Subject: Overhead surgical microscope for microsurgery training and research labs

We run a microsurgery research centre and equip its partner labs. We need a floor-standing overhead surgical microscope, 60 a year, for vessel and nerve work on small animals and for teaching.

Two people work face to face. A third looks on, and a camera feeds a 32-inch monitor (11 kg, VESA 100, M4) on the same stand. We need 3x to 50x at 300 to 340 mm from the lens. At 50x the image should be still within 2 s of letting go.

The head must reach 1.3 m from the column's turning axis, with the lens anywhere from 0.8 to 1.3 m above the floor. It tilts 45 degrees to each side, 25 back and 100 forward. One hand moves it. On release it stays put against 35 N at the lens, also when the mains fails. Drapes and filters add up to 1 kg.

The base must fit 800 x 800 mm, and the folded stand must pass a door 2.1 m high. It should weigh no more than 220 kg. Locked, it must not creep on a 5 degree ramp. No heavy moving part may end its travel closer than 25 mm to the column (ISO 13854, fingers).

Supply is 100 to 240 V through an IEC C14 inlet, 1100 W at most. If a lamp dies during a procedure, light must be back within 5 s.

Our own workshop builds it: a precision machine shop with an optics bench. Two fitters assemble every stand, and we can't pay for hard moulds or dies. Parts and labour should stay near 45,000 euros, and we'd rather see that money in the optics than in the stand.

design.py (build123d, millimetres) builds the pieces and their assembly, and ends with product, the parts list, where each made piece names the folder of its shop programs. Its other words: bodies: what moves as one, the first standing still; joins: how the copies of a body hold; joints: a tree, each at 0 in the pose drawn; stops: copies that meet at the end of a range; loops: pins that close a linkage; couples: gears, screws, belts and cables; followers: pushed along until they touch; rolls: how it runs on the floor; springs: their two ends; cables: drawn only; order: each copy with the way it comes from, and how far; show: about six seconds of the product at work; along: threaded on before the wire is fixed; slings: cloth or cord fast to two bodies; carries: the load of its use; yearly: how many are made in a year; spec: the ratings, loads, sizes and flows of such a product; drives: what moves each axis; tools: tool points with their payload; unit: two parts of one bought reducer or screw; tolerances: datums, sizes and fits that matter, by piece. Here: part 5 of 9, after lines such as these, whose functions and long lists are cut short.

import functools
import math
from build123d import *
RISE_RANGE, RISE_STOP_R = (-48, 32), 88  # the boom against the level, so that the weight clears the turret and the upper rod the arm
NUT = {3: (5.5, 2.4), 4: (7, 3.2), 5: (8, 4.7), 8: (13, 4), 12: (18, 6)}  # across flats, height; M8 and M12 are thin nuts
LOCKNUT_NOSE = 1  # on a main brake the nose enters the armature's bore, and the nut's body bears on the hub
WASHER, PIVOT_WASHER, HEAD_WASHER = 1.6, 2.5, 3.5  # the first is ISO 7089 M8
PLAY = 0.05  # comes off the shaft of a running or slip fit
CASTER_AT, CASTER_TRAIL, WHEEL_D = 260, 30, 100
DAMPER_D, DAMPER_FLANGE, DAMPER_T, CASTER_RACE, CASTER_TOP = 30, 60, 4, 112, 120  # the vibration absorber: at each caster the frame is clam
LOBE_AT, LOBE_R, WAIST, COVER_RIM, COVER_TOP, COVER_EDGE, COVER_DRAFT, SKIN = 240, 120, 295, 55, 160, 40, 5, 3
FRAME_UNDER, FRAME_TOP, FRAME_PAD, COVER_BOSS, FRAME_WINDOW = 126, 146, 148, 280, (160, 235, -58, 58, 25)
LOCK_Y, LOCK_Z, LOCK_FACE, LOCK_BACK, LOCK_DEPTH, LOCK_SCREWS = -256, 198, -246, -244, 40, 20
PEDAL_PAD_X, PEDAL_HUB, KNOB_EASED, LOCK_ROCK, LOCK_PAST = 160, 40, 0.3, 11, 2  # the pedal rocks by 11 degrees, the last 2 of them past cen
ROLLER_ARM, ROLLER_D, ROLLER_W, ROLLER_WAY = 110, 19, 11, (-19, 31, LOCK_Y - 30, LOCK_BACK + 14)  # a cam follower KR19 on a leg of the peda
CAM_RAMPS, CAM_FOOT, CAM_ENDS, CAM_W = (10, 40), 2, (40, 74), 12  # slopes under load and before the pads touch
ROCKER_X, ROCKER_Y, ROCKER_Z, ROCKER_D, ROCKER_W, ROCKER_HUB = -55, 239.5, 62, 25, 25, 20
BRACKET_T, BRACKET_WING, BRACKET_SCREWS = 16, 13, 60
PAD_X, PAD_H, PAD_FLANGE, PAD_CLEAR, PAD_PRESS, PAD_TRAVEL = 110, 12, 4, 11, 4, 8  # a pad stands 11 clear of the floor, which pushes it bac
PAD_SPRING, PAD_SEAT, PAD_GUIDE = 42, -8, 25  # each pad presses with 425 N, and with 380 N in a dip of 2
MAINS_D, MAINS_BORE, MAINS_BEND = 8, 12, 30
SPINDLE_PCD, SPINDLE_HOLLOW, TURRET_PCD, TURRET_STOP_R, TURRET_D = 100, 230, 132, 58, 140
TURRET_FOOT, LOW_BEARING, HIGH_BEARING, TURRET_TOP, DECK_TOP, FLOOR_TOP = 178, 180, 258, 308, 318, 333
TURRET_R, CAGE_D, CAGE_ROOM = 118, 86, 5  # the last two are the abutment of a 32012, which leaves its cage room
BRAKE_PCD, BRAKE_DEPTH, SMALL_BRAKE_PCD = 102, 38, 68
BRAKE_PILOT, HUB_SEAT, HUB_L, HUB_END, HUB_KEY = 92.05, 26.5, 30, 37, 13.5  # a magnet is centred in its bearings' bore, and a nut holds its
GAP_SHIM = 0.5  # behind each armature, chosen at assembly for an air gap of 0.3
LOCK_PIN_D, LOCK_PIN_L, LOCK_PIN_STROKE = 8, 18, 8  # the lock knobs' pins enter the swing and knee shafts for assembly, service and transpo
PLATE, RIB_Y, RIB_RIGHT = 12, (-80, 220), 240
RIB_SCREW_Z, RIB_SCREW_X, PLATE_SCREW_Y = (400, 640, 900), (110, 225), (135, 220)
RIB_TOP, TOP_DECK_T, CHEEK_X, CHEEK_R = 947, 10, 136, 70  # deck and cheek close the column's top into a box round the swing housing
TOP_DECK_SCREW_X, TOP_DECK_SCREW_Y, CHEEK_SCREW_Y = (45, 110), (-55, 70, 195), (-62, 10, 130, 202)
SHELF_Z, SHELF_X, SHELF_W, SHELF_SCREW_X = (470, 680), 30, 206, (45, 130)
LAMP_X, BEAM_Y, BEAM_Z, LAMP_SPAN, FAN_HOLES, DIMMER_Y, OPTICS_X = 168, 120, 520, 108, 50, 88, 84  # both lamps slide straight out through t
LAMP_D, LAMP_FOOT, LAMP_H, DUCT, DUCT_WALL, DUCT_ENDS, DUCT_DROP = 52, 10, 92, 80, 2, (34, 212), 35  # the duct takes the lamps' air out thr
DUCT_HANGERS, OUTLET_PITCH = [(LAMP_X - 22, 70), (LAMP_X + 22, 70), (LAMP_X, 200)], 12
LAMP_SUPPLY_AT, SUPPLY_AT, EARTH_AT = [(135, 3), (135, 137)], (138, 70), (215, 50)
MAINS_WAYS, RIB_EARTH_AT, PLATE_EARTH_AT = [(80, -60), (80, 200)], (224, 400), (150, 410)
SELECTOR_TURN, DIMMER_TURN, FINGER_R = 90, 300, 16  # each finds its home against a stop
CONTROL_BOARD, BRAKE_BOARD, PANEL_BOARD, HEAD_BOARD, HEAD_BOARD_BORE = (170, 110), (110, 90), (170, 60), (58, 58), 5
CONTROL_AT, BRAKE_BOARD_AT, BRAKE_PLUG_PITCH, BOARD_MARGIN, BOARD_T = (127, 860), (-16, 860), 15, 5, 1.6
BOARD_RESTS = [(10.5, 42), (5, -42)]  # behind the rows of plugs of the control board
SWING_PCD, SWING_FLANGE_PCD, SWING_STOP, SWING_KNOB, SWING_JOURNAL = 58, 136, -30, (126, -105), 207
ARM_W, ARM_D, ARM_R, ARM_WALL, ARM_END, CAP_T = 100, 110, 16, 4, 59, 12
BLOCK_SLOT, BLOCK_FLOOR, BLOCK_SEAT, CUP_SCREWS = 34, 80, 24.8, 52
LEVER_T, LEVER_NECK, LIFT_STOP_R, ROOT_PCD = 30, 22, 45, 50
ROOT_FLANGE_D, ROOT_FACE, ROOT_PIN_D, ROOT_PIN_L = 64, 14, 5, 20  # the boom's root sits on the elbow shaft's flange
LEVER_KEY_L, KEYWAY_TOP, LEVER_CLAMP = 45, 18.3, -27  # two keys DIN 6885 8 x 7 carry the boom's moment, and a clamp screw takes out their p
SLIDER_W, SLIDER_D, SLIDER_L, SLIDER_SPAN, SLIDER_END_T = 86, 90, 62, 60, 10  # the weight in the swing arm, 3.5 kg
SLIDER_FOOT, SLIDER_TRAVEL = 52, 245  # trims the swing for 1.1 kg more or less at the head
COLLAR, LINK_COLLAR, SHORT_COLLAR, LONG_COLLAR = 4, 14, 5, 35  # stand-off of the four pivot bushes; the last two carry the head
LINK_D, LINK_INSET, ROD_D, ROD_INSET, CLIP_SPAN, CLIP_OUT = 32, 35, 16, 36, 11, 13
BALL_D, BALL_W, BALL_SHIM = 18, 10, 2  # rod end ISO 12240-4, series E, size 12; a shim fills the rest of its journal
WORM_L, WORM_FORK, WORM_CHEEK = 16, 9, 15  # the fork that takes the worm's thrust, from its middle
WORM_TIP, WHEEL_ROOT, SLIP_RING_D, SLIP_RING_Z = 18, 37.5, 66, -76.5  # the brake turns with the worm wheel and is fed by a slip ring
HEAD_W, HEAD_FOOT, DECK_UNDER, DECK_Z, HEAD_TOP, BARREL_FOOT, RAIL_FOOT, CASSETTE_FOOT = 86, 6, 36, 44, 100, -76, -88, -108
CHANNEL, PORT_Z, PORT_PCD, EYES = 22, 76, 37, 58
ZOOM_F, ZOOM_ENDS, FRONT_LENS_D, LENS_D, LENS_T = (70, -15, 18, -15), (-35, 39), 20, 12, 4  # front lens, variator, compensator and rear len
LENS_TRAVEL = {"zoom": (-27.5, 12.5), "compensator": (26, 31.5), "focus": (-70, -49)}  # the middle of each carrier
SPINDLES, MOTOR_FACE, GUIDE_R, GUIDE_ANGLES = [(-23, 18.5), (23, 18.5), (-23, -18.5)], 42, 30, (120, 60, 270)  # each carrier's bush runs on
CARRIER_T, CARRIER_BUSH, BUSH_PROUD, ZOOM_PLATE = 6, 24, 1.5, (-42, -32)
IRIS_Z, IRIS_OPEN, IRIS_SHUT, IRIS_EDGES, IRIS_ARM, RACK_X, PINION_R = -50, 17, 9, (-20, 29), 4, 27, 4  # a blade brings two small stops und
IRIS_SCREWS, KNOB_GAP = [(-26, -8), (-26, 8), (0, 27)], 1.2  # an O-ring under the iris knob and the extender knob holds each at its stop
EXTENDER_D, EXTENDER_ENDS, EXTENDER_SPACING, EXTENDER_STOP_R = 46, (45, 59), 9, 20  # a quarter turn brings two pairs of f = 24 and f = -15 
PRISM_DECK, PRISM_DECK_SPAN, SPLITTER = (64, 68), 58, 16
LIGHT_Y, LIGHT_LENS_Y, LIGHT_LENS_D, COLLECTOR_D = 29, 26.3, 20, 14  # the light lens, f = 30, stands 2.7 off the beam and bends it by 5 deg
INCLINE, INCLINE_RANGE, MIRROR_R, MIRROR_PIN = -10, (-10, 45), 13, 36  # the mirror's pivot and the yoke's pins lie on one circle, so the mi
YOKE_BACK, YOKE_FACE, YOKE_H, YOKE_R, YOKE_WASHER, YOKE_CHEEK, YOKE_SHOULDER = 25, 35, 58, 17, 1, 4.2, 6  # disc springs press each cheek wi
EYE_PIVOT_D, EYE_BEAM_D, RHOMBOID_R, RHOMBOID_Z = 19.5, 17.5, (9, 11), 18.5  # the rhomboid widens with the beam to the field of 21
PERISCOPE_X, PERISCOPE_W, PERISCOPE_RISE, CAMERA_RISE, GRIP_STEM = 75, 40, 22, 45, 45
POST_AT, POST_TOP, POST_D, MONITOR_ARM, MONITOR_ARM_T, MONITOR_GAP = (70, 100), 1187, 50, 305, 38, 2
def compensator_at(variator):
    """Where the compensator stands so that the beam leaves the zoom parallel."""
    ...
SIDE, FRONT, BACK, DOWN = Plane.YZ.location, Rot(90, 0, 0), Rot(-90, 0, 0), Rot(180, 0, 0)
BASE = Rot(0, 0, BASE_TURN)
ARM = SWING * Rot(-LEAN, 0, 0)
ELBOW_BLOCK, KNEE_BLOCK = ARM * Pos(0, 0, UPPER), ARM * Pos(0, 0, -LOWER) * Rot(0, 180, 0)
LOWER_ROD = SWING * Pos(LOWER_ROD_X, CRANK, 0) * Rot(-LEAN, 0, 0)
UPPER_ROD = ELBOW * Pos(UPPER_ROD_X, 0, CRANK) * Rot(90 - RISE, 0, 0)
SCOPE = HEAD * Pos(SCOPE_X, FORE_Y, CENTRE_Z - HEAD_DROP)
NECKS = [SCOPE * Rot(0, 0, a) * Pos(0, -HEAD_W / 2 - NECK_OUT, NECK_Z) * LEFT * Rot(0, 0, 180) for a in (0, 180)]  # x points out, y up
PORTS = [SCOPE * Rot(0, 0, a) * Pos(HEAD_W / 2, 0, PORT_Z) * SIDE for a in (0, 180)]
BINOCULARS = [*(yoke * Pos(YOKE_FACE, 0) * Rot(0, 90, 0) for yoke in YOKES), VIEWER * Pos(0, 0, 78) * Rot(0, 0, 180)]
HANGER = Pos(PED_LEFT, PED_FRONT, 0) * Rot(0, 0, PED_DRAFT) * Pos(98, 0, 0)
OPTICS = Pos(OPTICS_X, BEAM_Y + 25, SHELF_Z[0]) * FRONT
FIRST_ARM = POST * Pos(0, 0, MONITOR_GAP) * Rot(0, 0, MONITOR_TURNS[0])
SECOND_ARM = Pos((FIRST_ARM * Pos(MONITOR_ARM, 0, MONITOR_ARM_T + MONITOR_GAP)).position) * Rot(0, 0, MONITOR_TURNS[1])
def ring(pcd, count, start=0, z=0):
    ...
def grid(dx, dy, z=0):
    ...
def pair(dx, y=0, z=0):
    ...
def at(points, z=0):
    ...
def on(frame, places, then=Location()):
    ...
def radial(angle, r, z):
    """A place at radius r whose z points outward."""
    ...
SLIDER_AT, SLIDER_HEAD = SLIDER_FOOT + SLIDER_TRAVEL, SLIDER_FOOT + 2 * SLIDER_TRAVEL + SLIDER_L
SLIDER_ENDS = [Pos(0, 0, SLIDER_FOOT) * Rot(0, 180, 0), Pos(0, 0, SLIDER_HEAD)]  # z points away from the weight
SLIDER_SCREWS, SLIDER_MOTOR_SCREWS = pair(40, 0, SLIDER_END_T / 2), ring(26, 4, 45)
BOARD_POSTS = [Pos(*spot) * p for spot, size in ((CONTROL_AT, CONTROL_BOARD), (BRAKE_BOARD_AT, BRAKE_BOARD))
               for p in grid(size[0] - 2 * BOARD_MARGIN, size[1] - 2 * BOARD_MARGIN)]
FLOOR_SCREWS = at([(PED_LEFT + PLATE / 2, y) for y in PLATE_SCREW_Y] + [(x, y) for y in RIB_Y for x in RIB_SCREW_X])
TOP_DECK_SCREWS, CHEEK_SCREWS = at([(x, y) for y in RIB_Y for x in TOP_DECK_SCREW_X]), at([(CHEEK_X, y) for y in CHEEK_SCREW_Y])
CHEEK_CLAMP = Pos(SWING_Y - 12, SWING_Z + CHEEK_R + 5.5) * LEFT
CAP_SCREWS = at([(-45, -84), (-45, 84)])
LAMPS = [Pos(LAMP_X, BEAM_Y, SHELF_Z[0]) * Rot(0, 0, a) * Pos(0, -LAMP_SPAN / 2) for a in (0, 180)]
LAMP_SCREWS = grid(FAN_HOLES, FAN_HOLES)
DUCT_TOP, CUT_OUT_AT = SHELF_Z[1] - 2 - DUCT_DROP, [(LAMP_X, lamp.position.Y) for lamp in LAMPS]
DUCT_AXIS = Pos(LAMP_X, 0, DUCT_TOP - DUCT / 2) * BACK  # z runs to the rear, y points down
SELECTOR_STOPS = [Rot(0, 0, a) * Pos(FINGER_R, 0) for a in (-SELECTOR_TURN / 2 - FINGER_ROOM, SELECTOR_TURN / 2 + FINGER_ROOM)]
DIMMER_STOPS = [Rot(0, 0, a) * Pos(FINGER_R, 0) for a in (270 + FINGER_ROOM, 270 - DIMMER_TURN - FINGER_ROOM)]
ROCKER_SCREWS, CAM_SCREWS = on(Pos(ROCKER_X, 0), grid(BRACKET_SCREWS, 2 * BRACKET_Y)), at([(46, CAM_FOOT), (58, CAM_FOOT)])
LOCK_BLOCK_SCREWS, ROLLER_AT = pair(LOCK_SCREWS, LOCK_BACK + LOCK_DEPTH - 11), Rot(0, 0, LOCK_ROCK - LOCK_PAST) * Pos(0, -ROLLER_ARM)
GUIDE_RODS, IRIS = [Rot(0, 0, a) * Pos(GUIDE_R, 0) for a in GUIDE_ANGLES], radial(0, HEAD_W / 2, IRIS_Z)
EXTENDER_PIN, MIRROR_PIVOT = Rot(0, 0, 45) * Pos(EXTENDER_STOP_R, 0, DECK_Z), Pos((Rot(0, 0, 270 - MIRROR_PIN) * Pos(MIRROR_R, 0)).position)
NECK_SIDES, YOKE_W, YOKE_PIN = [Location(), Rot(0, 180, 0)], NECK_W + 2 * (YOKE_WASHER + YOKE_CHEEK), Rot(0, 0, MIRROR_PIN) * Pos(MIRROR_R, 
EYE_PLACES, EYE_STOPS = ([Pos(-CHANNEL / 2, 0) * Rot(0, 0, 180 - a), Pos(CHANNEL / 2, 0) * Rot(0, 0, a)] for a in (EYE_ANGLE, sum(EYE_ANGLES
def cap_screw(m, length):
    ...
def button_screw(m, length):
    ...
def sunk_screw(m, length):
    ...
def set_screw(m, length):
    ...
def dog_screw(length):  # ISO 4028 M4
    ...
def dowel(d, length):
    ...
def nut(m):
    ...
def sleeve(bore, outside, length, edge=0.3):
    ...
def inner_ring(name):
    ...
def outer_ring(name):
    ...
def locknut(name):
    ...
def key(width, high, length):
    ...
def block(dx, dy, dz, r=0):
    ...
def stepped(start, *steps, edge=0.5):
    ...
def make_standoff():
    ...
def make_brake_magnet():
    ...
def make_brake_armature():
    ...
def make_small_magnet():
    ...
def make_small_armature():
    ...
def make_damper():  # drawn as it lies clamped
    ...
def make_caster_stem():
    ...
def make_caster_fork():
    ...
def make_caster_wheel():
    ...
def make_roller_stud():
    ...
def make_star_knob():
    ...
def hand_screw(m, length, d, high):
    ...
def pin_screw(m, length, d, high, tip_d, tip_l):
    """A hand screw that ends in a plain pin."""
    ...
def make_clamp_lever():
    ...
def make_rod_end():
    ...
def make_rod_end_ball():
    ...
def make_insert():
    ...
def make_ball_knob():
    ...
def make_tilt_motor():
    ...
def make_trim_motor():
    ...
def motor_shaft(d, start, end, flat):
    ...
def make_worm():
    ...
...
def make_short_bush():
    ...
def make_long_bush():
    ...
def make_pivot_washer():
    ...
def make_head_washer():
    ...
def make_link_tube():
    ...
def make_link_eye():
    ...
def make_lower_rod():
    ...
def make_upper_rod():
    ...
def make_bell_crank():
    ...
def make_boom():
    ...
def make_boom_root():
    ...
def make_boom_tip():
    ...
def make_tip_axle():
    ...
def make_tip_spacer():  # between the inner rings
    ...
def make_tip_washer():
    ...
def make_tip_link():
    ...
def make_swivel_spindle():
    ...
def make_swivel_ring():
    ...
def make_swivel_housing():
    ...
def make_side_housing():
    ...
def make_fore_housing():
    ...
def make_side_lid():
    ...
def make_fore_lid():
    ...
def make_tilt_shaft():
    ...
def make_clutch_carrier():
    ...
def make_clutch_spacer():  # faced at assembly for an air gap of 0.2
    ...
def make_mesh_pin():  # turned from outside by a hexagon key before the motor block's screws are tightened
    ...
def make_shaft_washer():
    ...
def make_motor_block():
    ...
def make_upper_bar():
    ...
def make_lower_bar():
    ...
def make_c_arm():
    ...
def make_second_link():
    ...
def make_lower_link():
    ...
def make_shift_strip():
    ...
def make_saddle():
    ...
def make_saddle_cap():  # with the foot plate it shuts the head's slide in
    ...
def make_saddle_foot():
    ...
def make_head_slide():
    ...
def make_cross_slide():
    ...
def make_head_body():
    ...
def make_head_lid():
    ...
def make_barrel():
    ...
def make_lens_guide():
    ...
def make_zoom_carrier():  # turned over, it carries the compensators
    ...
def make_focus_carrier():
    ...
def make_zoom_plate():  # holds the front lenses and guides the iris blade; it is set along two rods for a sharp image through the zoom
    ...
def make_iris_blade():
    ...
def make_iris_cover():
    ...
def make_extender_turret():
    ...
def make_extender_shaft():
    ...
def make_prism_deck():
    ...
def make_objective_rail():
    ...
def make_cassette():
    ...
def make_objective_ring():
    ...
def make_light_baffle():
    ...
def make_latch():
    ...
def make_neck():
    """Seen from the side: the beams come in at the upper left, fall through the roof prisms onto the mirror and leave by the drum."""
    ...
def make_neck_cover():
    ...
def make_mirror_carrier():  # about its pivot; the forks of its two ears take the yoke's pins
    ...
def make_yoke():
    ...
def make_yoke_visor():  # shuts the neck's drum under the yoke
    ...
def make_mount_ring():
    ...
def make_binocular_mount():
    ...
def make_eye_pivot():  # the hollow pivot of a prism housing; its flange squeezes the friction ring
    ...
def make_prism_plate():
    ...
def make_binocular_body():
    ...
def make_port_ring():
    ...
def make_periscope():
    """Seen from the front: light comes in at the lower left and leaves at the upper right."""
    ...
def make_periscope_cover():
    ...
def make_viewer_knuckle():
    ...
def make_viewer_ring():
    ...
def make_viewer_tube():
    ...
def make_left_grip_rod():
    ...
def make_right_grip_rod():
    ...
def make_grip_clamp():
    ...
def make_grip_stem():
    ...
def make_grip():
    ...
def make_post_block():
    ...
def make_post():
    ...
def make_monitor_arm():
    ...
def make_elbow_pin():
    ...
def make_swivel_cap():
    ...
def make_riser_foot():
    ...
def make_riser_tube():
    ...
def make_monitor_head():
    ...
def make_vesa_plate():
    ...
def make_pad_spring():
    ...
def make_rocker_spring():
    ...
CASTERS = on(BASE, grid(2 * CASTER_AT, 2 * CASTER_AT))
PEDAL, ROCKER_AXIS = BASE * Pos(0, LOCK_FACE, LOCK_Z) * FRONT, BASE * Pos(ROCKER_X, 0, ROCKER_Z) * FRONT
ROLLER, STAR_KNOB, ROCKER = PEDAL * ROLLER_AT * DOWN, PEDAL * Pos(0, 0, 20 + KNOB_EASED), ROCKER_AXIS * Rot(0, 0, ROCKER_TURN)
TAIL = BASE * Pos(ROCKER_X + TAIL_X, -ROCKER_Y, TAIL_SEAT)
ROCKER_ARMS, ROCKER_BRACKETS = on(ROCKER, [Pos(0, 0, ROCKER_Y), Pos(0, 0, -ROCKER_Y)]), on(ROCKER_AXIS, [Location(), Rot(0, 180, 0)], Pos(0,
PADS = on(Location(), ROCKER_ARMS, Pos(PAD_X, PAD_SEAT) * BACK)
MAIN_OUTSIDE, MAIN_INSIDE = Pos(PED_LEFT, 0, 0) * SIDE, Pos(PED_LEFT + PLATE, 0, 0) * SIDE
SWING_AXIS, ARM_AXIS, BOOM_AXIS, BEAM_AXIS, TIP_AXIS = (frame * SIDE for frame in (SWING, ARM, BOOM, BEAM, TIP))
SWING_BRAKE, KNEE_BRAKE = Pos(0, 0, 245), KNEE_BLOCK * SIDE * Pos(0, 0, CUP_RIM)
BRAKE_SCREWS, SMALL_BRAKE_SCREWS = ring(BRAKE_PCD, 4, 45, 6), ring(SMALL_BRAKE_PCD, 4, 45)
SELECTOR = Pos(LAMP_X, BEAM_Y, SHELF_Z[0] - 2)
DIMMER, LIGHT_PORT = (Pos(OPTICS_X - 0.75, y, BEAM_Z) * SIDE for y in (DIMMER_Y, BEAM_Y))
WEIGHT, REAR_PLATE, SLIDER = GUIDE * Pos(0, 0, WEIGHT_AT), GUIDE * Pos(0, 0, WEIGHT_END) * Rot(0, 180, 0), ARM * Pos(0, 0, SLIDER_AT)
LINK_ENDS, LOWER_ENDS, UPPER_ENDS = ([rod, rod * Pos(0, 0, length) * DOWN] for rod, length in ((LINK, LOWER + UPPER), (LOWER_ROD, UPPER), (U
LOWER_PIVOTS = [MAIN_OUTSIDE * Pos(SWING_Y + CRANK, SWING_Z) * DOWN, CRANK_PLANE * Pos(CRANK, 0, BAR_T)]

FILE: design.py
LENS_MOTORS = on(SCOPE, at(SPINDLES, MOTOR_FACE), DOWN)
LENS_AT = {"zoom": sum(LENS_TRAVEL["zoom"]) / 2, "compensator": compensator_at(sum(LENS_TRAVEL["zoom"]) / 2), "focus": sum(LENS_TRAVEL["focus"]) / 2}
CARRIERS = [SCOPE * Pos(0, 0, z) for z in LENS_AT.values()]
ZOOM_CARRIERS, BUSH_FOOT = [CARRIERS[0], CARRIERS[1] * Rot(0, 180, 0)], -CARRIER_T / 2 - BUSH_PROUD
CARRIER_BUSHES = [*on(Location(), ZOOM_CARRIERS, GUIDE_RODS[0] * Pos(0, 0, BUSH_FOOT)), CARRIERS[2] * GUIDE_RODS[2] * Pos(0, 0, -CARRIER_T / 2)]
STOP_COLLARS = [SCOPE * GUIDE_RODS[k] * Pos(0, 0, z - 4) for k, z in ((0, DECK_UNDER), (1, LENS_TRAVEL["compensator"][0] - BUSH_FOOT - CARRIER_BUSH), (1, ZOOM_PLATE[0]))]
IRIS_BLADE, EXTENDER_LENSES = SCOPE * Pos(0, 0, ZOOM_PLATE[0]), [ring(CHANNEL, 2, 90, (sum(EXTENDER_ENDS) + side * EXTENDER_SPACING - LENS_T) / 2) for side in (-1, 1)]
MIRRORS, YOKE_SIDES = on(Location(), NECKS, MIRROR_PIVOT * Rot(0, 0, 45 + INCLINE / 2)), [neck * side for neck in NECKS for side in NECK_SIDES]
EYE_BODIES = [binocular * place for binocular in BINOCULARS for place in EYE_PLACES]
LID, PERISCOPE, CAMERA_PORT = SCOPE * Pos(0, 0, HEAD_TOP), SCOPE * Pos(PERISCOPE_X, 0, PORT_Z) * FRONT, PORTS[1] * Pos(0, 0, PERISCOPE_X - HEAD_W / 2)
LID_POSTS = on(LID * Pos(0, 0, 6) * DOWN, grid(*(size - 2 * BOARD_MARGIN for size in HEAD_BOARD)))
FOOT_PEDAL = HANGER * Pos(0, -4.2, 532) * FRONT
MONITOR_ELBOW, MONITOR_WRIST = (arm * Pos(MONITOR_ARM, 0, MONITOR_ARM_T) for arm in (FIRST_ARM, SECOND_ARM))
CLIPS = [UPPER_ROD * Pos(0, 0, z) * Rot(0, 0, 180) for z in (220, 400, 590, 750)]


def stack(pivots, collar, width=6):
    """Where the two bearings of each pivot stand."""
    return [p * Pos(0, 0, collar + z) for p in pivots for z in (0, width)]


if __name__ == "__main__":
    base_frame = make_base_frame()
    damper = make_damper()
    damper_cap = make_damper_cap()
    damper_washer = make_damper_washer()
    caster_stem = make_caster_stem()
    caster_fork = make_caster_fork()
    caster_wheel = make_caster_wheel()
    spindle = make_spindle()
    spindle_screw = cap_screw(10, 25)
    column_stop_pin = dowel(10, 24)
    base_cover = make_base_cover()
    base_cover_screw = button_screw(5, 12)
    lock_block = make_lock_block()
    lock_block_screw = cap_screw(8, 60)
    rocker_spring = make_rocker_spring()
    rocker_shaft = make_rocker_shaft()
    rocker_bracket = make_rocker_bracket()
    rocker_bush = flanged_bush(ROCKER_D + PLAY, 30.05, BRACKET_T, 35, 2.5)
    rocker_arm = make_rocker_arm()
    rocker_pin = dowel(8, 40)
    rocker_screw = cap_screw(8, 25)
    lock_cam = make_lock_cam()
    lock_cam_screw = cap_screw(5, 30)
    pad_bush = sleeve(12, 16.04, PAD_GUIDE)
    pad_stem = make_pad_stem()
    pad_spring = make_pad_spring()
    pad_washer = sleeve(8.4, 24, 2, 0)
    pad_screw = cap_screw(8, 20)
    floor_pad = stepped(-PAD_H, (36, 0), (8, 10))
    pedal_bush = flanged_bush(16, 20.05, 20, 26, LOCK_BACK - LOCK_FACE)
    roller_stud = make_roller_stud()
    lock_roller = sleeve(10 + PLAY, ROLLER_D, ROLLER_W - PLAY)
    pedal_stud = make_pedal_stud()
    lock_pedal = make_lock_pedal()
    red_pedal_pad = make_pedal_pad()
    green_pedal_pad = make_pedal_pad()
    star_knob = make_star_knob()
    brake_key = key(8, 7, 22)
    lower_column_bearing_inner_ring = inner_ring("32012")
    lower_column_bearing_outer_ring = outer_ring("32012")
    turret = make_turret()
    upper_column_bearing_inner_ring = inner_ring("32010")
    upper_column_bearing_outer_ring = outer_ring("32010")
    column_locknut = locknut("KM10")
    turret_deck = make_turret_deck()
    turret_skirt = make_turret_skirt()
    turret_skirt_screw = button_screw(4, 10)
    floor_plate = make_floor_plate()
    main_plate = make_main_plate()
    rib_plate = make_rib_plate()
    floor_screw = cap_screw(6, 25)
    rib_screw = button_screw(6, 25)
    brake_magnet = make_brake_magnet()
    brake_armature = make_brake_armature()
    gap_shim = sleeve(25, 34.9, GAP_SHIM, 0)  # outside 35 d12
    brake_locknut = locknut("KM4")
    turret_screw = cap_screw(8, 40)
    brake_screw = cap_screw(4, 16)
    turret_cap = make_turret_cap()
    turret_cap_screw = cap_screw(4, 10)
    power_supply = make_supply()
    supply_screw = cap_screw(4, 10)
    earth_lock_washer = sleeve(4.3, 8, 0.5, 0)
    earth_lug = make_earth_lug()
    earth_screw = button_screw(4, 12)
    lamp_shelf = make_lamp_shelf()
    disc_motor = make_micro_motor()
    disc_motor_shaft = motor_shaft(3, -4, 16, 7)
    motor_nut = nut(8)
    mirror_holder = make_mirror_holder()
    selector_mirror = block(32, 25, 2)
    hub_set_screw = set_screw(3, 6)
    optics_bracket = make_optics_bracket()
    filter_bracket = make_filter_bracket()
    heat_filter = sleeve(0, 25, 3)
    light_guide_port = stepped(-8, (16, 0), (22, 3), (14, 24))
    socket_nut = make_socket_nut()
    bracket_screw = button_screw(4, 10)
    dimmer_hub = make_dimmer_hub()

    dimmer_disc = make_dimmer_disc()
    dimmer_screw = cap_screw(2.5, 6)
    m4_nut = nut(4)
    lamp_holder = make_lamp_holder()
    lamp = make_lamp()
    lamp_fan = make_fan()
    fan_screw = cap_screw(4, 35)
    supply_shelf = make_supply_shelf()
    lamp_supply = make_lamp_supply()
    lamp_supply_screw = button_screw(4, 8)
    cut_out = stepped(-10, (16, 0), (4, 7))
    cut_out_nut = nut(4)
    duct = make_duct()
    duct_plug = make_duct_plug()
    duct_outlet = make_duct_outlet()
    duct_hanger = make_duct_hanger()
    duct_nut = nut(4)
    duct_screw = button_screw(4, 8)
    shelf_grommet = make_grommet(2)
    stop_finger = dowel(3, 16)
    finger_stop = cap_screw(3, 14)
    finger_stop_nut = nut(3)
    shelf_screw = cap_screw(5, 14)
    standoff = make_standoff()
    board_rest = stepped(0, (14, 1.5), (5, 10), edge=0.2)
    control_board = make_control_board()
    brake_board = make_brake_board()
    board_screw = button_screw(3, 6)
    post_block = make_post_block()
    post_block_screw = button_screw(8, 30)
    swing_housing = make_swing_housing()
    m8_washer = sleeve(8.4, 16, WASHER, 0)
    swing_housing_screw = cap_screw(8, 25)
    top_deck = make_top_deck()
    cheek = make_cheek()
    cheek_screw = cap_screw(6, 25)
    top_deck_screw = cap_screw(6, 25)
    top_deck_side_screw = button_screw(5, 25)
    cheek_clamp_screw = cap_screw(5, 30)
    swing_shaft = make_swing_shaft()
    swing_stop_pin = dowel(8, 30)
    swing_bearing_inner_ring = inner_ring("7208")
    swing_bearing_outer_ring = outer_ring("7208")
    swing_locknut = locknut("KM8")
    pivot_bush_piece = make_pivot_bush()
    lower_rod = make_lower_rod()
    rod_nut = nut(12)
    rod_shim = sleeve(12, 18, BALL_SHIM, 0)
    rod_end = make_rod_end()
    rod_end_ball = make_rod_end_ball()
    pivot_washer = make_pivot_washer()
    pivot_screw = button_screw(8, 30)
    swing_arm = make_swing_arm()
    grommet = make_grommet()
    arm_sleeve = make_arm_sleeve()
    slider_foot = make_slider_foot()
    slider_head = make_slider_head()
    slider_guide = make_slider_guide()
    slider_guide_screw = sunk_screw(5, 16)
    slider = make_slider()
    slider_bush = sleeve(10 + PLAY, 14.04, 16)
    slider_motor = make_slider_motor()
    slider_spindle = stepped(SLIDER_FOOT - 8, (6, SLIDER_FOOT), (10, SLIDER_HEAD + SLIDER_END_T + 8))
    slider_nut = sleeve(10 + PLAY, 22 - PLAY, 20)
    slider_spindle_bush = sleeve(6 + PLAY, 10.03, 8)
    slider_motor_screw = cap_screw(3, 12)
    slider_screw = button_screw(5, 12)
    elbow_block = make_elbow_block()
    boom_lever = make_boom_lever()
    lever_key = key(8, 7, LEVER_KEY_L)
    lever_screw = cap_screw(10, 40)
    rise_stop_pin = dowel(12, 70)
    block_bearing_inner_ring = inner_ring("7006")
    block_bearing_outer_ring = outer_ring("7006")
    elbow_shaft = make_elbow_shaft()
    block_locknut = locknut("KM6")
    cross_pin_piece = dowel(10, 60)
    knee_block = make_knee_block()
    weight_beam = make_weight_beam()
    knee_shaft = make_knee_shaft()
    lift_stop_pin = dowel(8, 90)
    block_screw = button_screw(6, 16)
    arm_cap = make_arm_cap()
    arm_cap_screw = cap_screw(8, 20)
    arm_spacer = make_arm_spacer()
    end_weight = make_end_weight()
    end_weight_screw = cap_screw(8, 90)
    brake_cup = make_brake_cup()
    brake_cup_screw = cap_screw(6, 25)
    brake_cap = make_brake_cap()
    brake_cap_screw = cap_screw(4, 16)
    lift_lock_knob = pin_screw(10, 50, 24, 20, LOCK_PIN_D, LOCK_PIN_L)
    link_bush = make_link_bush()
    link_tube = make_link_tube()
    link_eye = make_link_eye()
    link_pin = dowel(8, 45)
    pivot_bearing_inner_ring = inner_ring("7901")
    pivot_bearing_outer_ring = outer_ring("7901")
    link_pivot_screw = button_screw(8, 45)
    bell_crank = make_bell_crank()
    root_pin = dowel(ROOT_PIN_D, ROOT_PIN_L)
    hub_plate = make_hub_plate()
    knee_plug = stepped(0.5 - ARM_WALL, (57 - PLAY, 0), (68, 1.5))
    hub_screw = cap_screw(8, 120)
    trim_motor = make_trim_motor()
    trim_motor_shaft = motor_shaft(6, -10, 15, 1)
    trim_motor_screw = set_screw(5, 5)
    front_plate = make_front_plate()
    screw_bearing_inner_ring = inner_ring("7901")
    screw_bearing_outer_ring = outer_ring("7901")
    weight_guide = make_weight_guide()
    guide_screw = cap_screw(10, 25)
    beam_screw = cap_screw(8, 25)
    limit_switch = stepped(0, (8, 40))
    moving_weight = make_moving_weight()
    guide_bush = sleeve(20 + PLAY, 26.04, 25)
    lead_screw = make_lead_screw()
    lead_nut = make_lead_nut()
    lead_nut_screw = cap_screw(5, 14)
    rear_plate = make_rear_plate()
    weight_cover = make_weight_cover()
    weight_cover_screw = button_screw(4, 8)
    upper_rod = make_upper_rod()
    cable_clip = make_cable_clip()
    boom = make_boom()
    boom_root = make_boom_root()
    boom_tip = make_boom_tip()
    boom_pin = dowel(8, 55)
    tip_axle = make_tip_axle()
    tip_link = make_tip_link()
    tip_bearing_inner_ring = inner_ring("6904")
    tip_bearing_outer_ring = outer_ring("6904")
    tip_spacer = make_tip_spacer()
    tip_washer = make_tip_washer()
    tip_screw = cap_screw(10, 100)
    boom_root_screw = cap_screw(6, 40)
    swivel_spindle = make_swivel_spindle()
    swivel_spindle_screw = cap_screw(6, 16)
    stop_pin = dowel(6, 18)
    small_brake_key = key(5, 5, 18)
    swivel_housing = make_swivel_housing()
    swivel_bearing_inner_ring = inner_ring("7003")
    swivel_bearing_outer_ring = outer_ring("7003")
    swivel_ring = make_swivel_ring()
    small_brake_magnet = make_small_magnet()
    small_brake_armature = make_small_armature()
    swivel_brake_screw = button_screw(4, 35)
    swivel_locknut = locknut("KM3")
    side_housing = make_side_housing()
    tilt_bearing_inner_ring = inner_ring("7804")
    tilt_bearing_outer_ring = outer_ring("7804")
    tilt_shaft = make_tilt_shaft()
    tilt_locknut = locknut("KM4")
    motor_block = make_motor_block()
    mesh_pin = make_mesh_pin()
    disc_spring = make_disc_spring()
    worm_bush = flanged_bush(6 + PLAY, 8.03, WORM_CHEEK - WORM_FORK, 12, WORM_FORK - WORM_L / 2)
    worm = make_worm()
    tilt_motor = make_tilt_motor()
    tilt_motor_shaft = motor_shaft(6, -28, WORM_CHEEK, -WORM_FORK)
    tilt_motor_screw = set_screw(4, 10)
    motor_block_screw = cap_screw(4, 30)
    clutch_carrier = make_clutch_carrier()
    clutch_bearing_inner_ring = inner_ring("6803")
    clutch_bearing_outer_ring = outer_ring("6803")
    clutch_spacer = make_clutch_spacer()
    worm_wheel = make_worm_wheel()
    clutch_screw = cap_screw(4, 10)
    slip_ring = sleeve(60 + PLAY, SLIP_RING_D, 12)
    brush_block = make_brush_block()
    brush_screw = cap_screw(3, 12)
    shaft_washer = make_shaft_washer()
    shaft_end_screw = button_screw(5, 12)
    side_lid = make_side_lid()
    lid_screw = cap_screw(4, 14)
    balance_switch = stepped(-9, (8, 0), (11, 1.5), (4, 9))
    swivel_screw = sunk_screw(4, 20)
    lower_bar = make_lower_bar()
    tilt_flange_screw = cap_screw(5, 14)
    upper_bar = make_upper_bar()
    long_bush = make_long_bush()
    short_bush = make_short_bush()
    head_bearing_inner_ring = inner_ring("7002")
    head_bearing_outer_ring = outer_ring("7002")
    head_washer = make_head_washer()
    short_pivot_screw = button_screw(8, 40)
    second_link = make_second_link()
    head_body = make_head_body()
    lens_guide = make_lens_guide()
    lens_guide_screw = cap_screw(3, 12)
    zoom_carrier = make_zoom_carrier()
    diverging_lens = sleeve(0, LENS_D - PLAY, LENS_T)
    compensator_lens = sleeve(0, LENS_D - PLAY, LENS_T)
    zoom_plate = make_zoom_plate()
    front_lens = sleeve(0, FRONT_LENS_D - PLAY, 6)
    plate_screw = set_screw(3, 6)
    iris_blade = make_iris_blade()
    iris_cover = make_iris_cover()
    iris_rack = block(3, 21.5, 3.4)
    iris_pinion = stepped(RACK_X - 1.5 - HEAD_W / 2, (2 * PINION_R + 1, RACK_X + 1.5 - HEAD_W / 2), (8, -6.2), (4, 8), edge=0.3)
    knob_ring = sleeve(4, 7, KNOB_GAP + 0.2, 0.45)
    spindle_nut = sleeve(3 + PLAY, 4.97, CARRIER_T)
    carrier_bush = sleeve(6.02, 8.03, CARRIER_BUSH)
    stop_collar = sleeve(6, 10, 4)
    focus_carrier = make_focus_carrier()
    focus_lens = sleeve(0, 42 - PLAY, 5)
    lens_motor = make_micro_motor()
    lens_spindle = stepped(-4, (3, 120), edge=0.3)
    extender_turret = make_extender_turret()
    extender_shaft = make_extender_shaft()
    extender_lens = sleeve(0, LENS_D - PLAY, LENS_T)
    extender_pin = dowel(3, 8)
    prism_deck = make_prism_deck()
    collector_lens = sleeve(0, COLLECTOR_D - PLAY, 6)
    barrel = make_barrel()
    objective_rail = make_objective_rail()
    rail_screw = sunk_screw(3, 12)
    iris_knob = collet_knob(12, 8)
    light_guide_ferrule = stepped(-19.5, (12 - PLAY, 0), (16, 26))
    beam_splitter = block(SPLITTER, SPLITTER, 2 * SPLITTER)
    head_lid = make_head_lid()
    lid_insert = make_insert()
    head_board = make_head_board()
    extender_knob = collet_knob(44, 10)
    head_lid_screw = cap_screw(3, 14)
    port_ring = make_port_ring()
    port_screw = cap_screw(3, 12)
    neck = make_neck()
    neck_screw = cap_screw(3, 12)
    roof_prism = make_roof_prism()
    neck_cover = make_neck_cover()
    mirror_carrier = make_mirror_carrier()
    neck_mirror = block(26, 40, 2)
    mirror_pin = dowel(4, 26)
    yoke = make_yoke()
    yoke_visor = make_yoke_visor()
    yoke_pin = dowel(3, 16)
    friction_washer = sleeve(6.4, 18, YOKE_WASHER, 0)
    shoulder_screw = make_shoulder_screw()
    bellows = make_bellows()
    head_slide = make_head_slide()
    cross_slide = make_cross_slide()
    slide_screw = cap_screw(5, 14)
    gib_screw = set_screw(4, 4)
    fore_housing = make_fore_housing()
    fore_lid = make_fore_lid()
    lower_link = make_lower_link()
    shift_strip = make_shift_strip()
    lower_link_screw = sunk_screw(5, 16)
    shift_motor = make_shift_motor()
    shift_spindle = stepped(-4, (6, 57.5), edge=0.3)
    shift_nut = barrel_nut(26, 7, 6 + PLAY)
    saddle = make_saddle()
    saddle_cap = make_saddle_cap()
    saddle_foot = make_saddle_foot()
    saddle_screw = sunk_screw(4, 16)
    balance_screw = hand_screw(6, 55, 16, 9)
    balance_collar = sleeve(6, 10, 4)
    balance_nut = barrel_nut(22, 5, 6)
    slide_knob = hand_screw(4, 16, 14, 8)
    c_arm = make_c_arm()
    long_pivot_screw = button_screw(8, 70)
    cassette = make_cassette()
    objective_lens = make_objective_lens()
    light_lens = sleeve(0, LIGHT_LENS_D - PLAY, 6)
    light_baffle = make_light_baffle()
    baffle_screw = sunk_screw(3, 12)
    ball_plunger = stepped(-9, (4, 0), (2.5, 1), edge=0.6)
    objective_ring = make_objective_ring()
    ring_screw = cap_screw(2.5, 12)
    latch = make_latch()
    latch_screw = cap_screw(3, 8)
    safety_screw = hand_screw(3, 28, 9, 8)
    camera_adapter = make_camera_adapter()
    camera = make_camera()
    clamp_screw = dog_screw(6)
    periscope = make_periscope()
    periscope_prism = block(18, 18, 18)
    periscope_cover = make_periscope_cover()
    periscope_screw = button_screw(3, 8)
    viewer_knuckle = make_viewer_knuckle()
    viewer_ring = make_viewer_ring()
    viewer_tube = make_viewer_tube()
    periscope_clamp_screw = dog_screw(6)
    viewer_splitter = make_viewer_splitter()
    binocular_mount = make_binocular_mount()
    mount_ring = make_mount_ring()
    mount_screw = cap_screw(3, 8)
    eye_stop_pin = dowel(3, 8)
    eye_pivot = make_eye_pivot()
    tube_lens = sleeve(0, 15, LENS_T)
    friction_ring = sleeve(EYE_PIVOT_D, EYE_PIVOT_D + 2, 1, 0.3)
    prism_plate = make_prism_plate()
    rhomboid_prism = make_rhomboid()
    binocular_body = make_binocular_body()
    binocular_screw = sunk_screw(3, 12)
    eyepiece = make_eyepiece()
    eyepiece_screw = set_screw(4, 4)
    neck_knob = pin_screw(4, 16, 9, 7, 2.5, 3)
    viewer_screw = dog_screw(6)
    left_grip_rod = make_left_grip_rod()
    grip_clamp = make_grip_clamp()
    clamp_lever = make_clamp_lever()
    grip = make_grip()
    grip_stem = make_grip_stem()
    push_button = stepped(-7.5, (7.9, 0), (9.5, 1.2), (6.5, 3))
    grip_joystick = stepped(-9, (7.9, 0), (7, 6), (17, 16), edge=1.5)
    stem_screw = set_screw(5, 8)
    right_grip_rod = make_right_grip_rod()
    grip_pin = dowel(4, 26)
    skirt = make_skirt()
    inlet_pin = dowel(3, 8)
    inlet_bracket = make_inlet_bracket()
    lead_bush = flanged_bush(10, MAINS_BORE + 0.1, 10, 18, 1)
    p_clip = make_p_clip()
    mains_inlet = make_inlet()
    inlet_screw = button_screw(3, 8)
    m3_nut = nut(3)
    mains_switch = make_rocker_switch()
    socket = make_socket()
    skirt_screw = button_screw(4, 10)
    post = make_post()
    post_screw = cap_screw(8, 50)
    hood_filler = make_hood_filler()
    hood_gasket = make_hood_gasket()
    post_seal = sleeve(POST_D - 0.5, POST_D + 3.5, 2, 0.55)  # its groove squeezes it by a quarter
    harness_grommet = make_harness_grommet()
    filler_screw = sunk_screw(4, 16)
    pedestal_shell = make_pedestal_shell()
    panel_plate = make_panel_plate()
    potentiometer = stepped(-9, (16, 0), (8, 4), (6, 16))
    panel_board = make_panel_board()
    panel_screw = sunk_screw(3, 12)
    keypad = make_keypad()
    display = block(27, 27, 1.6, 1)
    dial_knob = make_dial_knob()
    door_magnet = stepped(-2, (14, 0), (8 - PLAY, SKIN), edge=0.2)
    door_interlock = stepped(-12, (14, 0), (8 - PLAY, SKIN), edge=0.2)
    lamp_door = make_lamp_door()
    wall_leaf = hinge_leaf(1)
    door_leaf = hinge_leaf(-1)
    door_screw = button_screw(3, 8)
    door_knob = hand_screw(3, 6, 16, 10)
    hinge_screw = button_screw(3, 8)
    cable_hook = make_cable_hook()
    m5_nut = nut(5)
    hanger = make_hanger()
    hanger_screw = button_screw(4, 10)
    blank_screw = button_screw(4, 10)
    blank_nut = nut(4)
    shell_screw = button_screw(4, 10)
    handle = make_handle()
    handle_boss = make_handle_boss()
    ball_knob = make_ball_knob()
    handle_screw = cap_screw(6, 55)
    swing_lock_knob = pin_screw(10, 80, 24, 38, LOCK_PIN_D, LOCK_PIN_L)
    foot_switch = make_foot_switch()
    foot_rocker = make_foot_rocker()
    foot_joystick = stepped(0, (30, 4), (12, 12), (24, 28), edge=2)
    monitor_arm = make_monitor_arm()
    monitor_bush = flanged_bush(25, 28.05, 30, 33, MONITOR_GAP)
    elbow_pin = make_elbow_pin()
    swivel_cap = make_swivel_cap()
    swivel_cap_screw = sunk_screw(6, 16)
    riser_foot = make_riser_foot()
    riser_tube = make_riser_tube()
    monitor_head = make_monitor_head()
    riser_pin = dowel(6, 40)
    monitor_head_pin = dowel(6, 55)
    riser_plug = stepped(-12, (34 - PLAY, 0), (40, 3), edge=0.8)
    vesa_plate = make_vesa_plate()
    vesa_plate_screw = sunk_screw(6, 16)
    monitor = make_monitor()
    monitor_bezel = make_bezel()
    monitor_screen = block(698, 392, 3)
    monitor_screw = cap_screw(4, 14)

    assembly = Compound(children=[
        BASE * base_frame,  # Base frame-1
        *[p * damper for p in [caster * face for caster in CASTERS for face in (Pos(0, 0, FRAME_UNDER) * DOWN, Pos(0, 0, FRAME_TOP))]],  # Damper
        *[p * damper_cap for p in CASTERS],  # Damper cap
        *[p * damper_washer for p in on(Location(), CASTERS, Pos(0, 0, CASTER_TOP))],  # Damper washer
        *[p * caster_stem for p in CASTERS],  # Caster stem
        *[p * caster_fork for p in CASTERS],  # Caster fork
        *[p * caster_wheel for p in on(Location(), CASTERS, Pos(0, CASTER_TRAIL, WHEEL_D / 2) * SIDE)],  # Caster wheel
        BASE * spindle,  # Spindle-1
        *[p * spindle_screw for p in on(BASE, ring(SPINDLE_PCD, 6, 0, 155))],  # M10x25 screw
        BASE * Pos(0, TURRET_STOP_R, 152) * column_stop_pin,  # Column stop pin-1
        BASE * base_cover,  # Base cover-1
        *[p * base_cover_screw for p in on(BASE, grid(COVER_BOSS, COVER_BOSS, COVER_TOP))],  # M5x12 black screw
        BASE * lock_block,  # Lock block-1
        *[p * lock_block_screw for p in on(BASE * Pos(0, 0, LOCK_Z - 2), LOCK_BLOCK_SCREWS)],  # Lock block screw
        ROCKER * rocker_shaft,  # Rocker shaft-1
        *[p * rocker_bracket for p in ROCKER_BRACKETS],  # Rocker bracket
        *[p * rocker_bush for p in on(Location(), ROCKER_BRACKETS, Pos(0, 0, BRACKET_T / 2))],  # Rocker bush
        *[p * rocker_arm for p in ROCKER_ARMS],  # Rocker arm
        *[p * rocker_pin for p in on(Location(), ROCKER_ARMS, Pos(0, -ROCKER_HUB) * BACK)],  # Rocker pin
        *[p * rocker_screw for p in on(BASE * Pos(0, 0, FRAME_UNDER - BRACKET_WING), ROCKER_SCREWS, DOWN)],  # M8x25 screw
        TAIL * rocker_spring,  # Rocker spring-1
        ROCKER_ARMS[0] * lock_cam,  # Lock cam-1
        *[p * lock_cam_screw for p in on(ROCKER_ARMS[0] * Pos(0, -CAM_FOOT - ROCKER_HUB), CAM_SCREWS, FRONT)],  # M5x30 screw
        *[p * pad_bush for p in PADS],  # Pad bush
        *[p * pad_stem for p in PADS],  # Pad stem
        *[p * pad_spring for p in on(Location(), PADS, Pos(0, 0, -PAD_SPRING))],  # Pad spring
        *[p * pad_washer for p in on(Location(), PADS, Pos(0, 0, PAD_GUIDE))],  # Pad washer
        *[p * pad_screw for p in on(Location(), PADS, Pos(0, 0, PAD_GUIDE + 2))],  # M8x20 screw
        *[p * floor_pad for p in on(Location(), PADS, Pos(0, 0, -PAD_SPRING - PAD_FLANGE))],  # Floor pad
        PEDAL * pedal_stud,  # Pedal stud-1
        PEDAL * lock_pedal,  # Lock pedal-1
        PEDAL * DOWN * pedal_bush,  # Pedal bush-1
        ROLLER * roller_stud,  # Roller stud-1
        ROLLER * Pos(0, 0, 0.6 + PLAY / 2) * lock_roller,  # Lock roller-1
        BASE * Pos(PEDAL_PAD_X, LOCK_Y, LOCK_Z + 12) * red_pedal_pad,  # Red pedal pad-1
        BASE * Pos(-PEDAL_PAD_X, LOCK_Y, LOCK_Z + 12) * green_pedal_pad,  # Green pedal pad-1
        STAR_KNOB * star_knob,  # Star knob-1
        BASE * Pos(8.5, 0, FLOOR_TOP - BRAKE_DEPTH + HUB_KEY) * SIDE * brake_key,  # Brake key-1
        Pos(0, 0, LOW_BEARING) * lower_column_bearing_inner_ring,  # Lower column bearing inner ring-1
        Pos(0, 0, LOW_BEARING) * lower_column_bearing_outer_ring,  # Lower column bearing outer ring-1
        Location() * turret,  # Turret-1
        Pos(0, -TURRET_STOP_R, TURRET_FOOT - 10) * column_stop_pin,  # Column stop pin-2
        Pos(0, 0, HIGH_BEARING) * upper_column_bearing_inner_ring,  # Upper column bearing inner ring-1
        Pos(0, 0, HIGH_BEARING) * upper_column_bearing_outer_ring,  # Upper column bearing outer ring-1
        Pos(0, 0, HIGH_BEARING + 20) * column_locknut,  # Column locknut-1
        Pos(0, 0, TURRET_TOP) * turret_deck,  # Turret deck-1
        Location() * turret_skirt,  # Turret skirt-1
        *[p * turret_skirt_screw for p in [radial(a, TURRET_R, (DECK_TOP + TURRET_TOP) / 2) for a in (60, 180, 300)]],  # M4x10 black screw
        Pos(0, 0, DECK_TOP) * floor_plate,  # Floor plate-1
        MAIN_OUTSIDE * main_plate,  # Main plate-1
        *[p * rib_plate for p in [Pos(0, y + PLATE / 2) * FRONT for y in RIB_Y]],  # Rib plate
        *[p * floor_screw for p in on(Pos(0, 0, DECK_TOP), FLOOR_SCREWS, DOWN)],  # M6x25 screw
        *[p * rib_screw for p in on(MAIN_OUTSIDE, at([(y, z) for y in RIB_Y for z in RIB_SCREW_Z]), DOWN)],  # Rib screw
        Pos(0, 0, FLOOR_TOP) * brake_magnet,  # Brake magnet-1
        BASE * Pos(0, 0, FLOOR_TOP) * brake_armature,  # Brake armature-1
        Pos(0, 0, FLOOR_TOP - BRAKE_DEPTH - GAP_SHIM) * gap_shim,  # Gap shim-1
        BASE * Pos(0, 0, FLOOR_TOP - BRAKE_DEPTH + HUB_L - LOCKNUT_NOSE) * brake_locknut,  # M20 locknut-1
        *[p * turret_screw for p in ring(TURRET_PCD, 6, 0, FLOOR_TOP)],  # Turret screw
        *[p * brake_screw for p in on(Pos(0, 0, FLOOR_TOP), BRAKE_SCREWS)],  # Brake screw
        Pos(0, 0, DECK_TOP) * turret_cap,  # Turret cap-1
        *[p * turret_cap_screw for p in on(Pos(0, 0, DECK_TOP + 4), CAP_SCREWS)],  # M4x10 screw
        Pos(*SUPPLY_AT, FLOOR_TOP) * power_supply,  # Power supply-1
        *[p * supply_screw for p in on(Pos(*SUPPLY_AT), grid(80, 196, FLOOR_TOP + 2))],  # M4x10 screw
        Pos(*EARTH_AT, FLOOR_TOP) * earth_lock_washer,  # Earth lock washer-1
        Pos(*EARTH_AT, FLOOR_TOP + 0.5) * earth_lug,  # Earth lug-1

        Pos(*EARTH_AT, FLOOR_TOP + 1.3) * earth_screw,  # Earth screw-1
        Pos(0, 0, SHELF_Z[0]) * SIDE * lamp_shelf,  # Lamp shelf-1
        SELECTOR * disc_motor,  # Disc motor-1
        SELECTOR * Rot(0, 0, 135) * disc_motor_shaft,  # Disc motor shaft-1
        SELECTOR * Pos(0, 0, 2) * motor_nut,  # Motor nut-1
        SELECTOR * Rot(0, 0, 135) * Pos(0, 0, 8) * mirror_holder,  # Mirror holder-1
        SELECTOR * Rot(0, 0, 135) * Pos(-2, 0, 52) * SIDE * selector_mirror,  # Selector mirror-1
        SELECTOR * radial(135, 7, 12) * hub_set_screw,  # M3x6 set screw-1
        OPTICS * optics_bracket,  # Optics bracket-1
        OPTICS * filter_bracket,  # Filter bracket-1
        OPTICS * FILTER * heat_filter,  # Heat filter-1
        LIGHT_PORT * DOWN * light_guide_port,  # Light guide port-1
        LIGHT_PORT * Pos(0, 0, 1.5) * socket_nut,  # Socket nut-1
        DIMMER * disc_motor,  # Disc motor-2
        DIMMER * Rot(0, 0, 90) * disc_motor_shaft,  # Disc motor shaft-2
        DIMMER * Pos(0, 0, 1.5) * motor_nut,  # Motor nut-2
        *[p * bracket_screw for p in on(OPTICS, BRACKET_HOLES)],  # M4x10 dome screw
        DIMMER * Rot(0, 0, 90) * Pos(0, 0, 8) * dimmer_hub,  # Dimmer hub-1
        DIMMER * Pos(0, 0, 15) * dimmer_disc,  # Dimmer disc-1
        *[p * dimmer_screw for p in on(DIMMER, pair(14, 0, 16))],  # Dimmer screw
        DIMMER * radial(90, 7, 11.5) * hub_set_screw,  # M3x6 set screw-2
        *[p * m4_nut for p in on(Location(), at([(OPTICS_X + 17, BEAM_Y + 15), (OPTICS_X + 17, BEAM_Y)], SHELF_Z[0] - 2), DOWN)],  # M4 nut
        *[p * lamp_holder for p in LAMPS],  # Lamp holder
        *[p * lamp for p in LAMPS],  # Lamp
        *[p * lamp_fan for p in on(Pos(0, 0, -27), LAMPS)],  # Lamp fan
        *[p * fan_screw for p in [lamp * Pos(0, 0, -27) * hole * DOWN for lamp in LAMPS for hole in LAMP_SCREWS]],  # Fan screw
        Pos(0, 0, SHELF_Z[1]) * SIDE * supply_shelf,  # Supply shelf-1
        *[p * lamp_supply for p in at(LAMP_SUPPLY_AT, SHELF_Z[1])],  # Lamp supply
        *[p * lamp_supply_screw for p in [place * hole * DOWN for place in at(LAMP_SUPPLY_AT, SHELF_Z[1] - 2) for hole in grid(160, 80)]],  # M4x8 dome screw
        DUCT_AXIS * duct,  # Duct-1
        DUCT_AXIS * Pos(0, 0, DUCT_ENDS[0]) * duct_plug,  # Duct plug-1
        DUCT_AXIS * duct_outlet,  # Duct outlet-1
        *[p * duct_hanger for p in at(DUCT_HANGERS, DUCT_TOP)],  # Duct hanger
        *[p * duct_nut for p in on(Location(), at(DUCT_HANGERS, DUCT_TOP - DUCT_WALL), DOWN)],  # M4 nut
        *[p * duct_screw for p in at(DUCT_HANGERS, SHELF_Z[1])],  # M4x8 dome screw
        *[p * cut_out for p in on(Location(), at(CUT_OUT_AT, DUCT_TOP), DOWN)],  # Cut-out
        *[p * cut_out_nut for p in on(Location(), at(CUT_OUT_AT, DUCT_TOP - DUCT_WALL), DOWN)],  # M4 nut
        *[p * shelf_grommet for p in [place for z in SHELF_Z for place in at(MAINS_WAYS, z)]],  # Shelf grommet
        *[p * stop_finger for p in [SELECTOR * radial(-SELECTOR_TURN / 2, 4, 12), DIMMER * radial(270, 4, 11.5)]],  # Dowel 3x16
        *[p * finger_stop for p in on(SELECTOR, SELECTOR_STOPS, DOWN) + on(DIMMER, DIMMER_STOPS, DOWN)],  # M3x14 screw
        *[p * finger_stop_nut for p in on(SELECTOR, SELECTOR_STOPS, Pos(0, 0, 2)) + on(DIMMER, DIMMER_STOPS, Pos(0, 0, 1.5))],  # M3 nut
        *[p * shelf_screw for p in [Pos(x, RIB_Y[0] + 8, z - 15) * BACK for z in SHELF_Z for x in SHELF_SCREW_X]],  # M5x14 screw
        *[p * shelf_screw for p in [Pos(x, RIB_Y[1] - 8, z - 15) * FRONT for z in SHELF_Z for x in SHELF_SCREW_X]],  # M5x14 screw
        *[p * standoff for p in on(MAIN_INSIDE, BOARD_POSTS)],  # Standoff
        MAIN_INSIDE * Pos(*CONTROL_AT, 10) * control_board,  # Control board-1
        *[p * board_rest for p in on(MAIN_INSIDE * Pos(*CONTROL_AT), at(BOARD_RESTS))],  # Board rest
        MAIN_INSIDE * Pos(*BRAKE_BOARD_AT, 10) * brake_board,  # Brake board-1
        *[p * board_screw for p in on(MAIN_INSIDE * Pos(0, 0, 10 + BOARD_T), BOARD_POSTS)],  # Board screw
        Pos(*POST_AT, 1090) * post_block,  # Post block-1
        *[p * post_block_screw for p in on(MAIN_OUTSIDE * Pos(POST_AT[1], 1090) * DOWN, grid(52, 76))],  # M8x30 dome screw
        SWING_AXIS * swing_housing,  # Swing housing-1
        *[p * m8_washer for p in on(SWING_AXIS, ring(SWING_FLANGE_PCD, 6, 0, 114))],  # M8 washer
        *[p * swing_housing_screw for p in on(SWING_AXIS, ring(SWING_FLANGE_PCD, 6, 0, 114 + WASHER))],  # M8x25 screw
        Pos(0, 0, RIB_TOP) * top_deck,  # Top deck-1
        Pos(CHEEK_X, 0) * SIDE * cheek,  # Cheek-1
        *[p * cheek_screw for p in on(Pos(0, 0, RIB_TOP), CHEEK_SCREWS, DOWN)],  # M6x25 screw
        *[p * top_deck_screw for p in on(Pos(0, 0, RIB_TOP + TOP_DECK_T), TOP_DECK_SCREWS)],  # M6x25 screw
        *[p * top_deck_side_screw for p in on(MAIN_OUTSIDE, at([(y, RIB_TOP + TOP_DECK_T / 2) for y in TOP_DECK_SCREW_Y]), DOWN)],  # Top deck side screw
        Pos(CHEEK_X, 0) * SIDE * CHEEK_CLAMP * cheek_clamp_screw,  # M5x30 screw-3
        ARM_AXIS * swing_shaft,  # Swing shaft-1
        ARM_AXIS * radial(SWING_STOP, 25, 60) * swing_stop_pin,  # Swing stop pin-1
        ARM_AXIS * radial(0, 8.5, SWING_JOURNAL + HUB_KEY) * brake_key,  # Brake key-2
        ARM_AXIS * Pos(0, 0, 90) * swing_bearing_inner_ring,  # Swing bearing inner ring-1
        ARM_AXIS * Pos(0, 0, 90) * swing_bearing_outer_ring,  # Swing bearing outer ring-1
        ARM_AXIS * Pos(0, 0, 175) * swing_bearing_inner_ring,  # Swing bearing inner ring-2
        ARM_AXIS * Pos(0, 0, 175) * swing_bearing_outer_ring,  # Swing bearing outer ring-2
        ARM_AXIS * Pos(0, 0, 193) * swing_locknut,  # Swing locknut-1
        SWING_AXIS * SWING_BRAKE * brake_magnet,  # Brake magnet-2
        ARM_AXIS * SWING_BRAKE * brake_armature,  # Brake armature-2
        ARM_AXIS * Pos(0, 0, SWING_JOURNAL - GAP_SHIM) * gap_shim,  # Gap shim-2
        ARM_AXIS * Pos(0, 0, SWING_JOURNAL + HUB_L - LOCKNUT_NOSE) * brake_locknut,  # M20 locknut-2
        *[p * brake_screw for p in on(SWING_AXIS * SWING_BRAKE, BRAKE_SCREWS)],  # Brake screw
        LOWER_PIVOTS[0] * pivot_bush_piece,  # Pivot bush-1
        LOWER_ROD * lower_rod,  # Lower rod-1
        *[p * rod_nut for p in on(Location(), LOWER_ENDS, Pos(0, 0, ROD_INSET - NUT[12][1]))],  # Rod nut
        *[p * rod_end for p in on(Location(), LOWER_ENDS, SIDE)],  # Rod end
        *[p * rod_end_ball for p in on(Location(), LOWER_ENDS, SIDE)],  # Rod end ball
        *[p * rod_shim for p in on(Location(), LOWER_ENDS, Pos(BALL_W / 2, 0) * SIDE)],  # Rod shim
        LOWER_PIVOTS[0] * Pos(0, 0, COLLAR + 12) * pivot_washer,  # Pivot washer-1
        LOWER_PIVOTS[0] * Pos(0, 0, COLLAR + 12 + PIVOT_WASHER) * pivot_screw,  # M8x30 dome screw-5
        ARM * swing_arm,  # Swing arm-1
        *[p * grommet for p in on(ARM, ARM_WIRES)],  # Grommet
        ARM_AXIS * arm_sleeve,  # Arm sleeve-1
        ARM * SLIDER_ENDS[0] * slider_foot,  # Slider foot-1
        ARM * SLIDER_ENDS[1] * slider_head,  # Slider head-1
        *[p * slider_guide for p in on(ARM, pair(SLIDER_SPAN, 0, SLIDER_FOOT - 4))],  # Slider guide
        *[p * slider_guide_screw for p in [ARM * end * hole for end in SLIDER_ENDS for hole in pair(SLIDER_SPAN, 0, SLIDER_END_T)]],  # M5x16 sunk screw
        SLIDER * slider,  # Slider-1
        *[p * slider_bush for p in on(SLIDER, pair(SLIDER_SPAN) + pair(SLIDER_SPAN, 0, SLIDER_L - 16))],  # Slider bush
        ARM * Pos(0, 0, SLIDER_HEAD + SLIDER_END_T) * slider_motor,  # Slider motor-1
        ARM * slider_spindle,  # Slider spindle-1
        SLIDER * slider_nut,  # Slider nut-1
        ARM * Pos(0, 0, SLIDER_FOOT - 9) * slider_spindle_bush,  # Slider spindle bush-1
        *[p * slider_motor_screw for p in on(ARM * Pos(0, 0, SLIDER_HEAD + 4), SLIDER_MOTOR_SCREWS, DOWN)],  # M3x12 screw
        *[p * slider_screw for p in [ARM * end * Pos(0, ARM_D / 2) * hole * BACK for end in SLIDER_ENDS for hole in SLIDER_SCREWS]],  # M5x12 black screw
        ELBOW_BLOCK * elbow_block,  # Elbow block-1
        BOOM_AXIS * boom_lever,  # Boom lever-1
        BOOM_AXIS * Pos(RISE_STOP_R, 0, LEVER_T / 2 - 22) * rise_stop_pin,  # Rise stop pin-1
        BOOM_AXIS * Pos(0, 0, -BLOCK_SEAT - 13) * block_bearing_inner_ring,  # Block bearing inner ring-1
        BOOM_AXIS * Pos(0, 0, -BLOCK_SEAT - 13) * block_bearing_outer_ring,  # Block bearing outer ring-1
        BOOM_AXIS * elbow_shaft,  # Elbow shaft-1
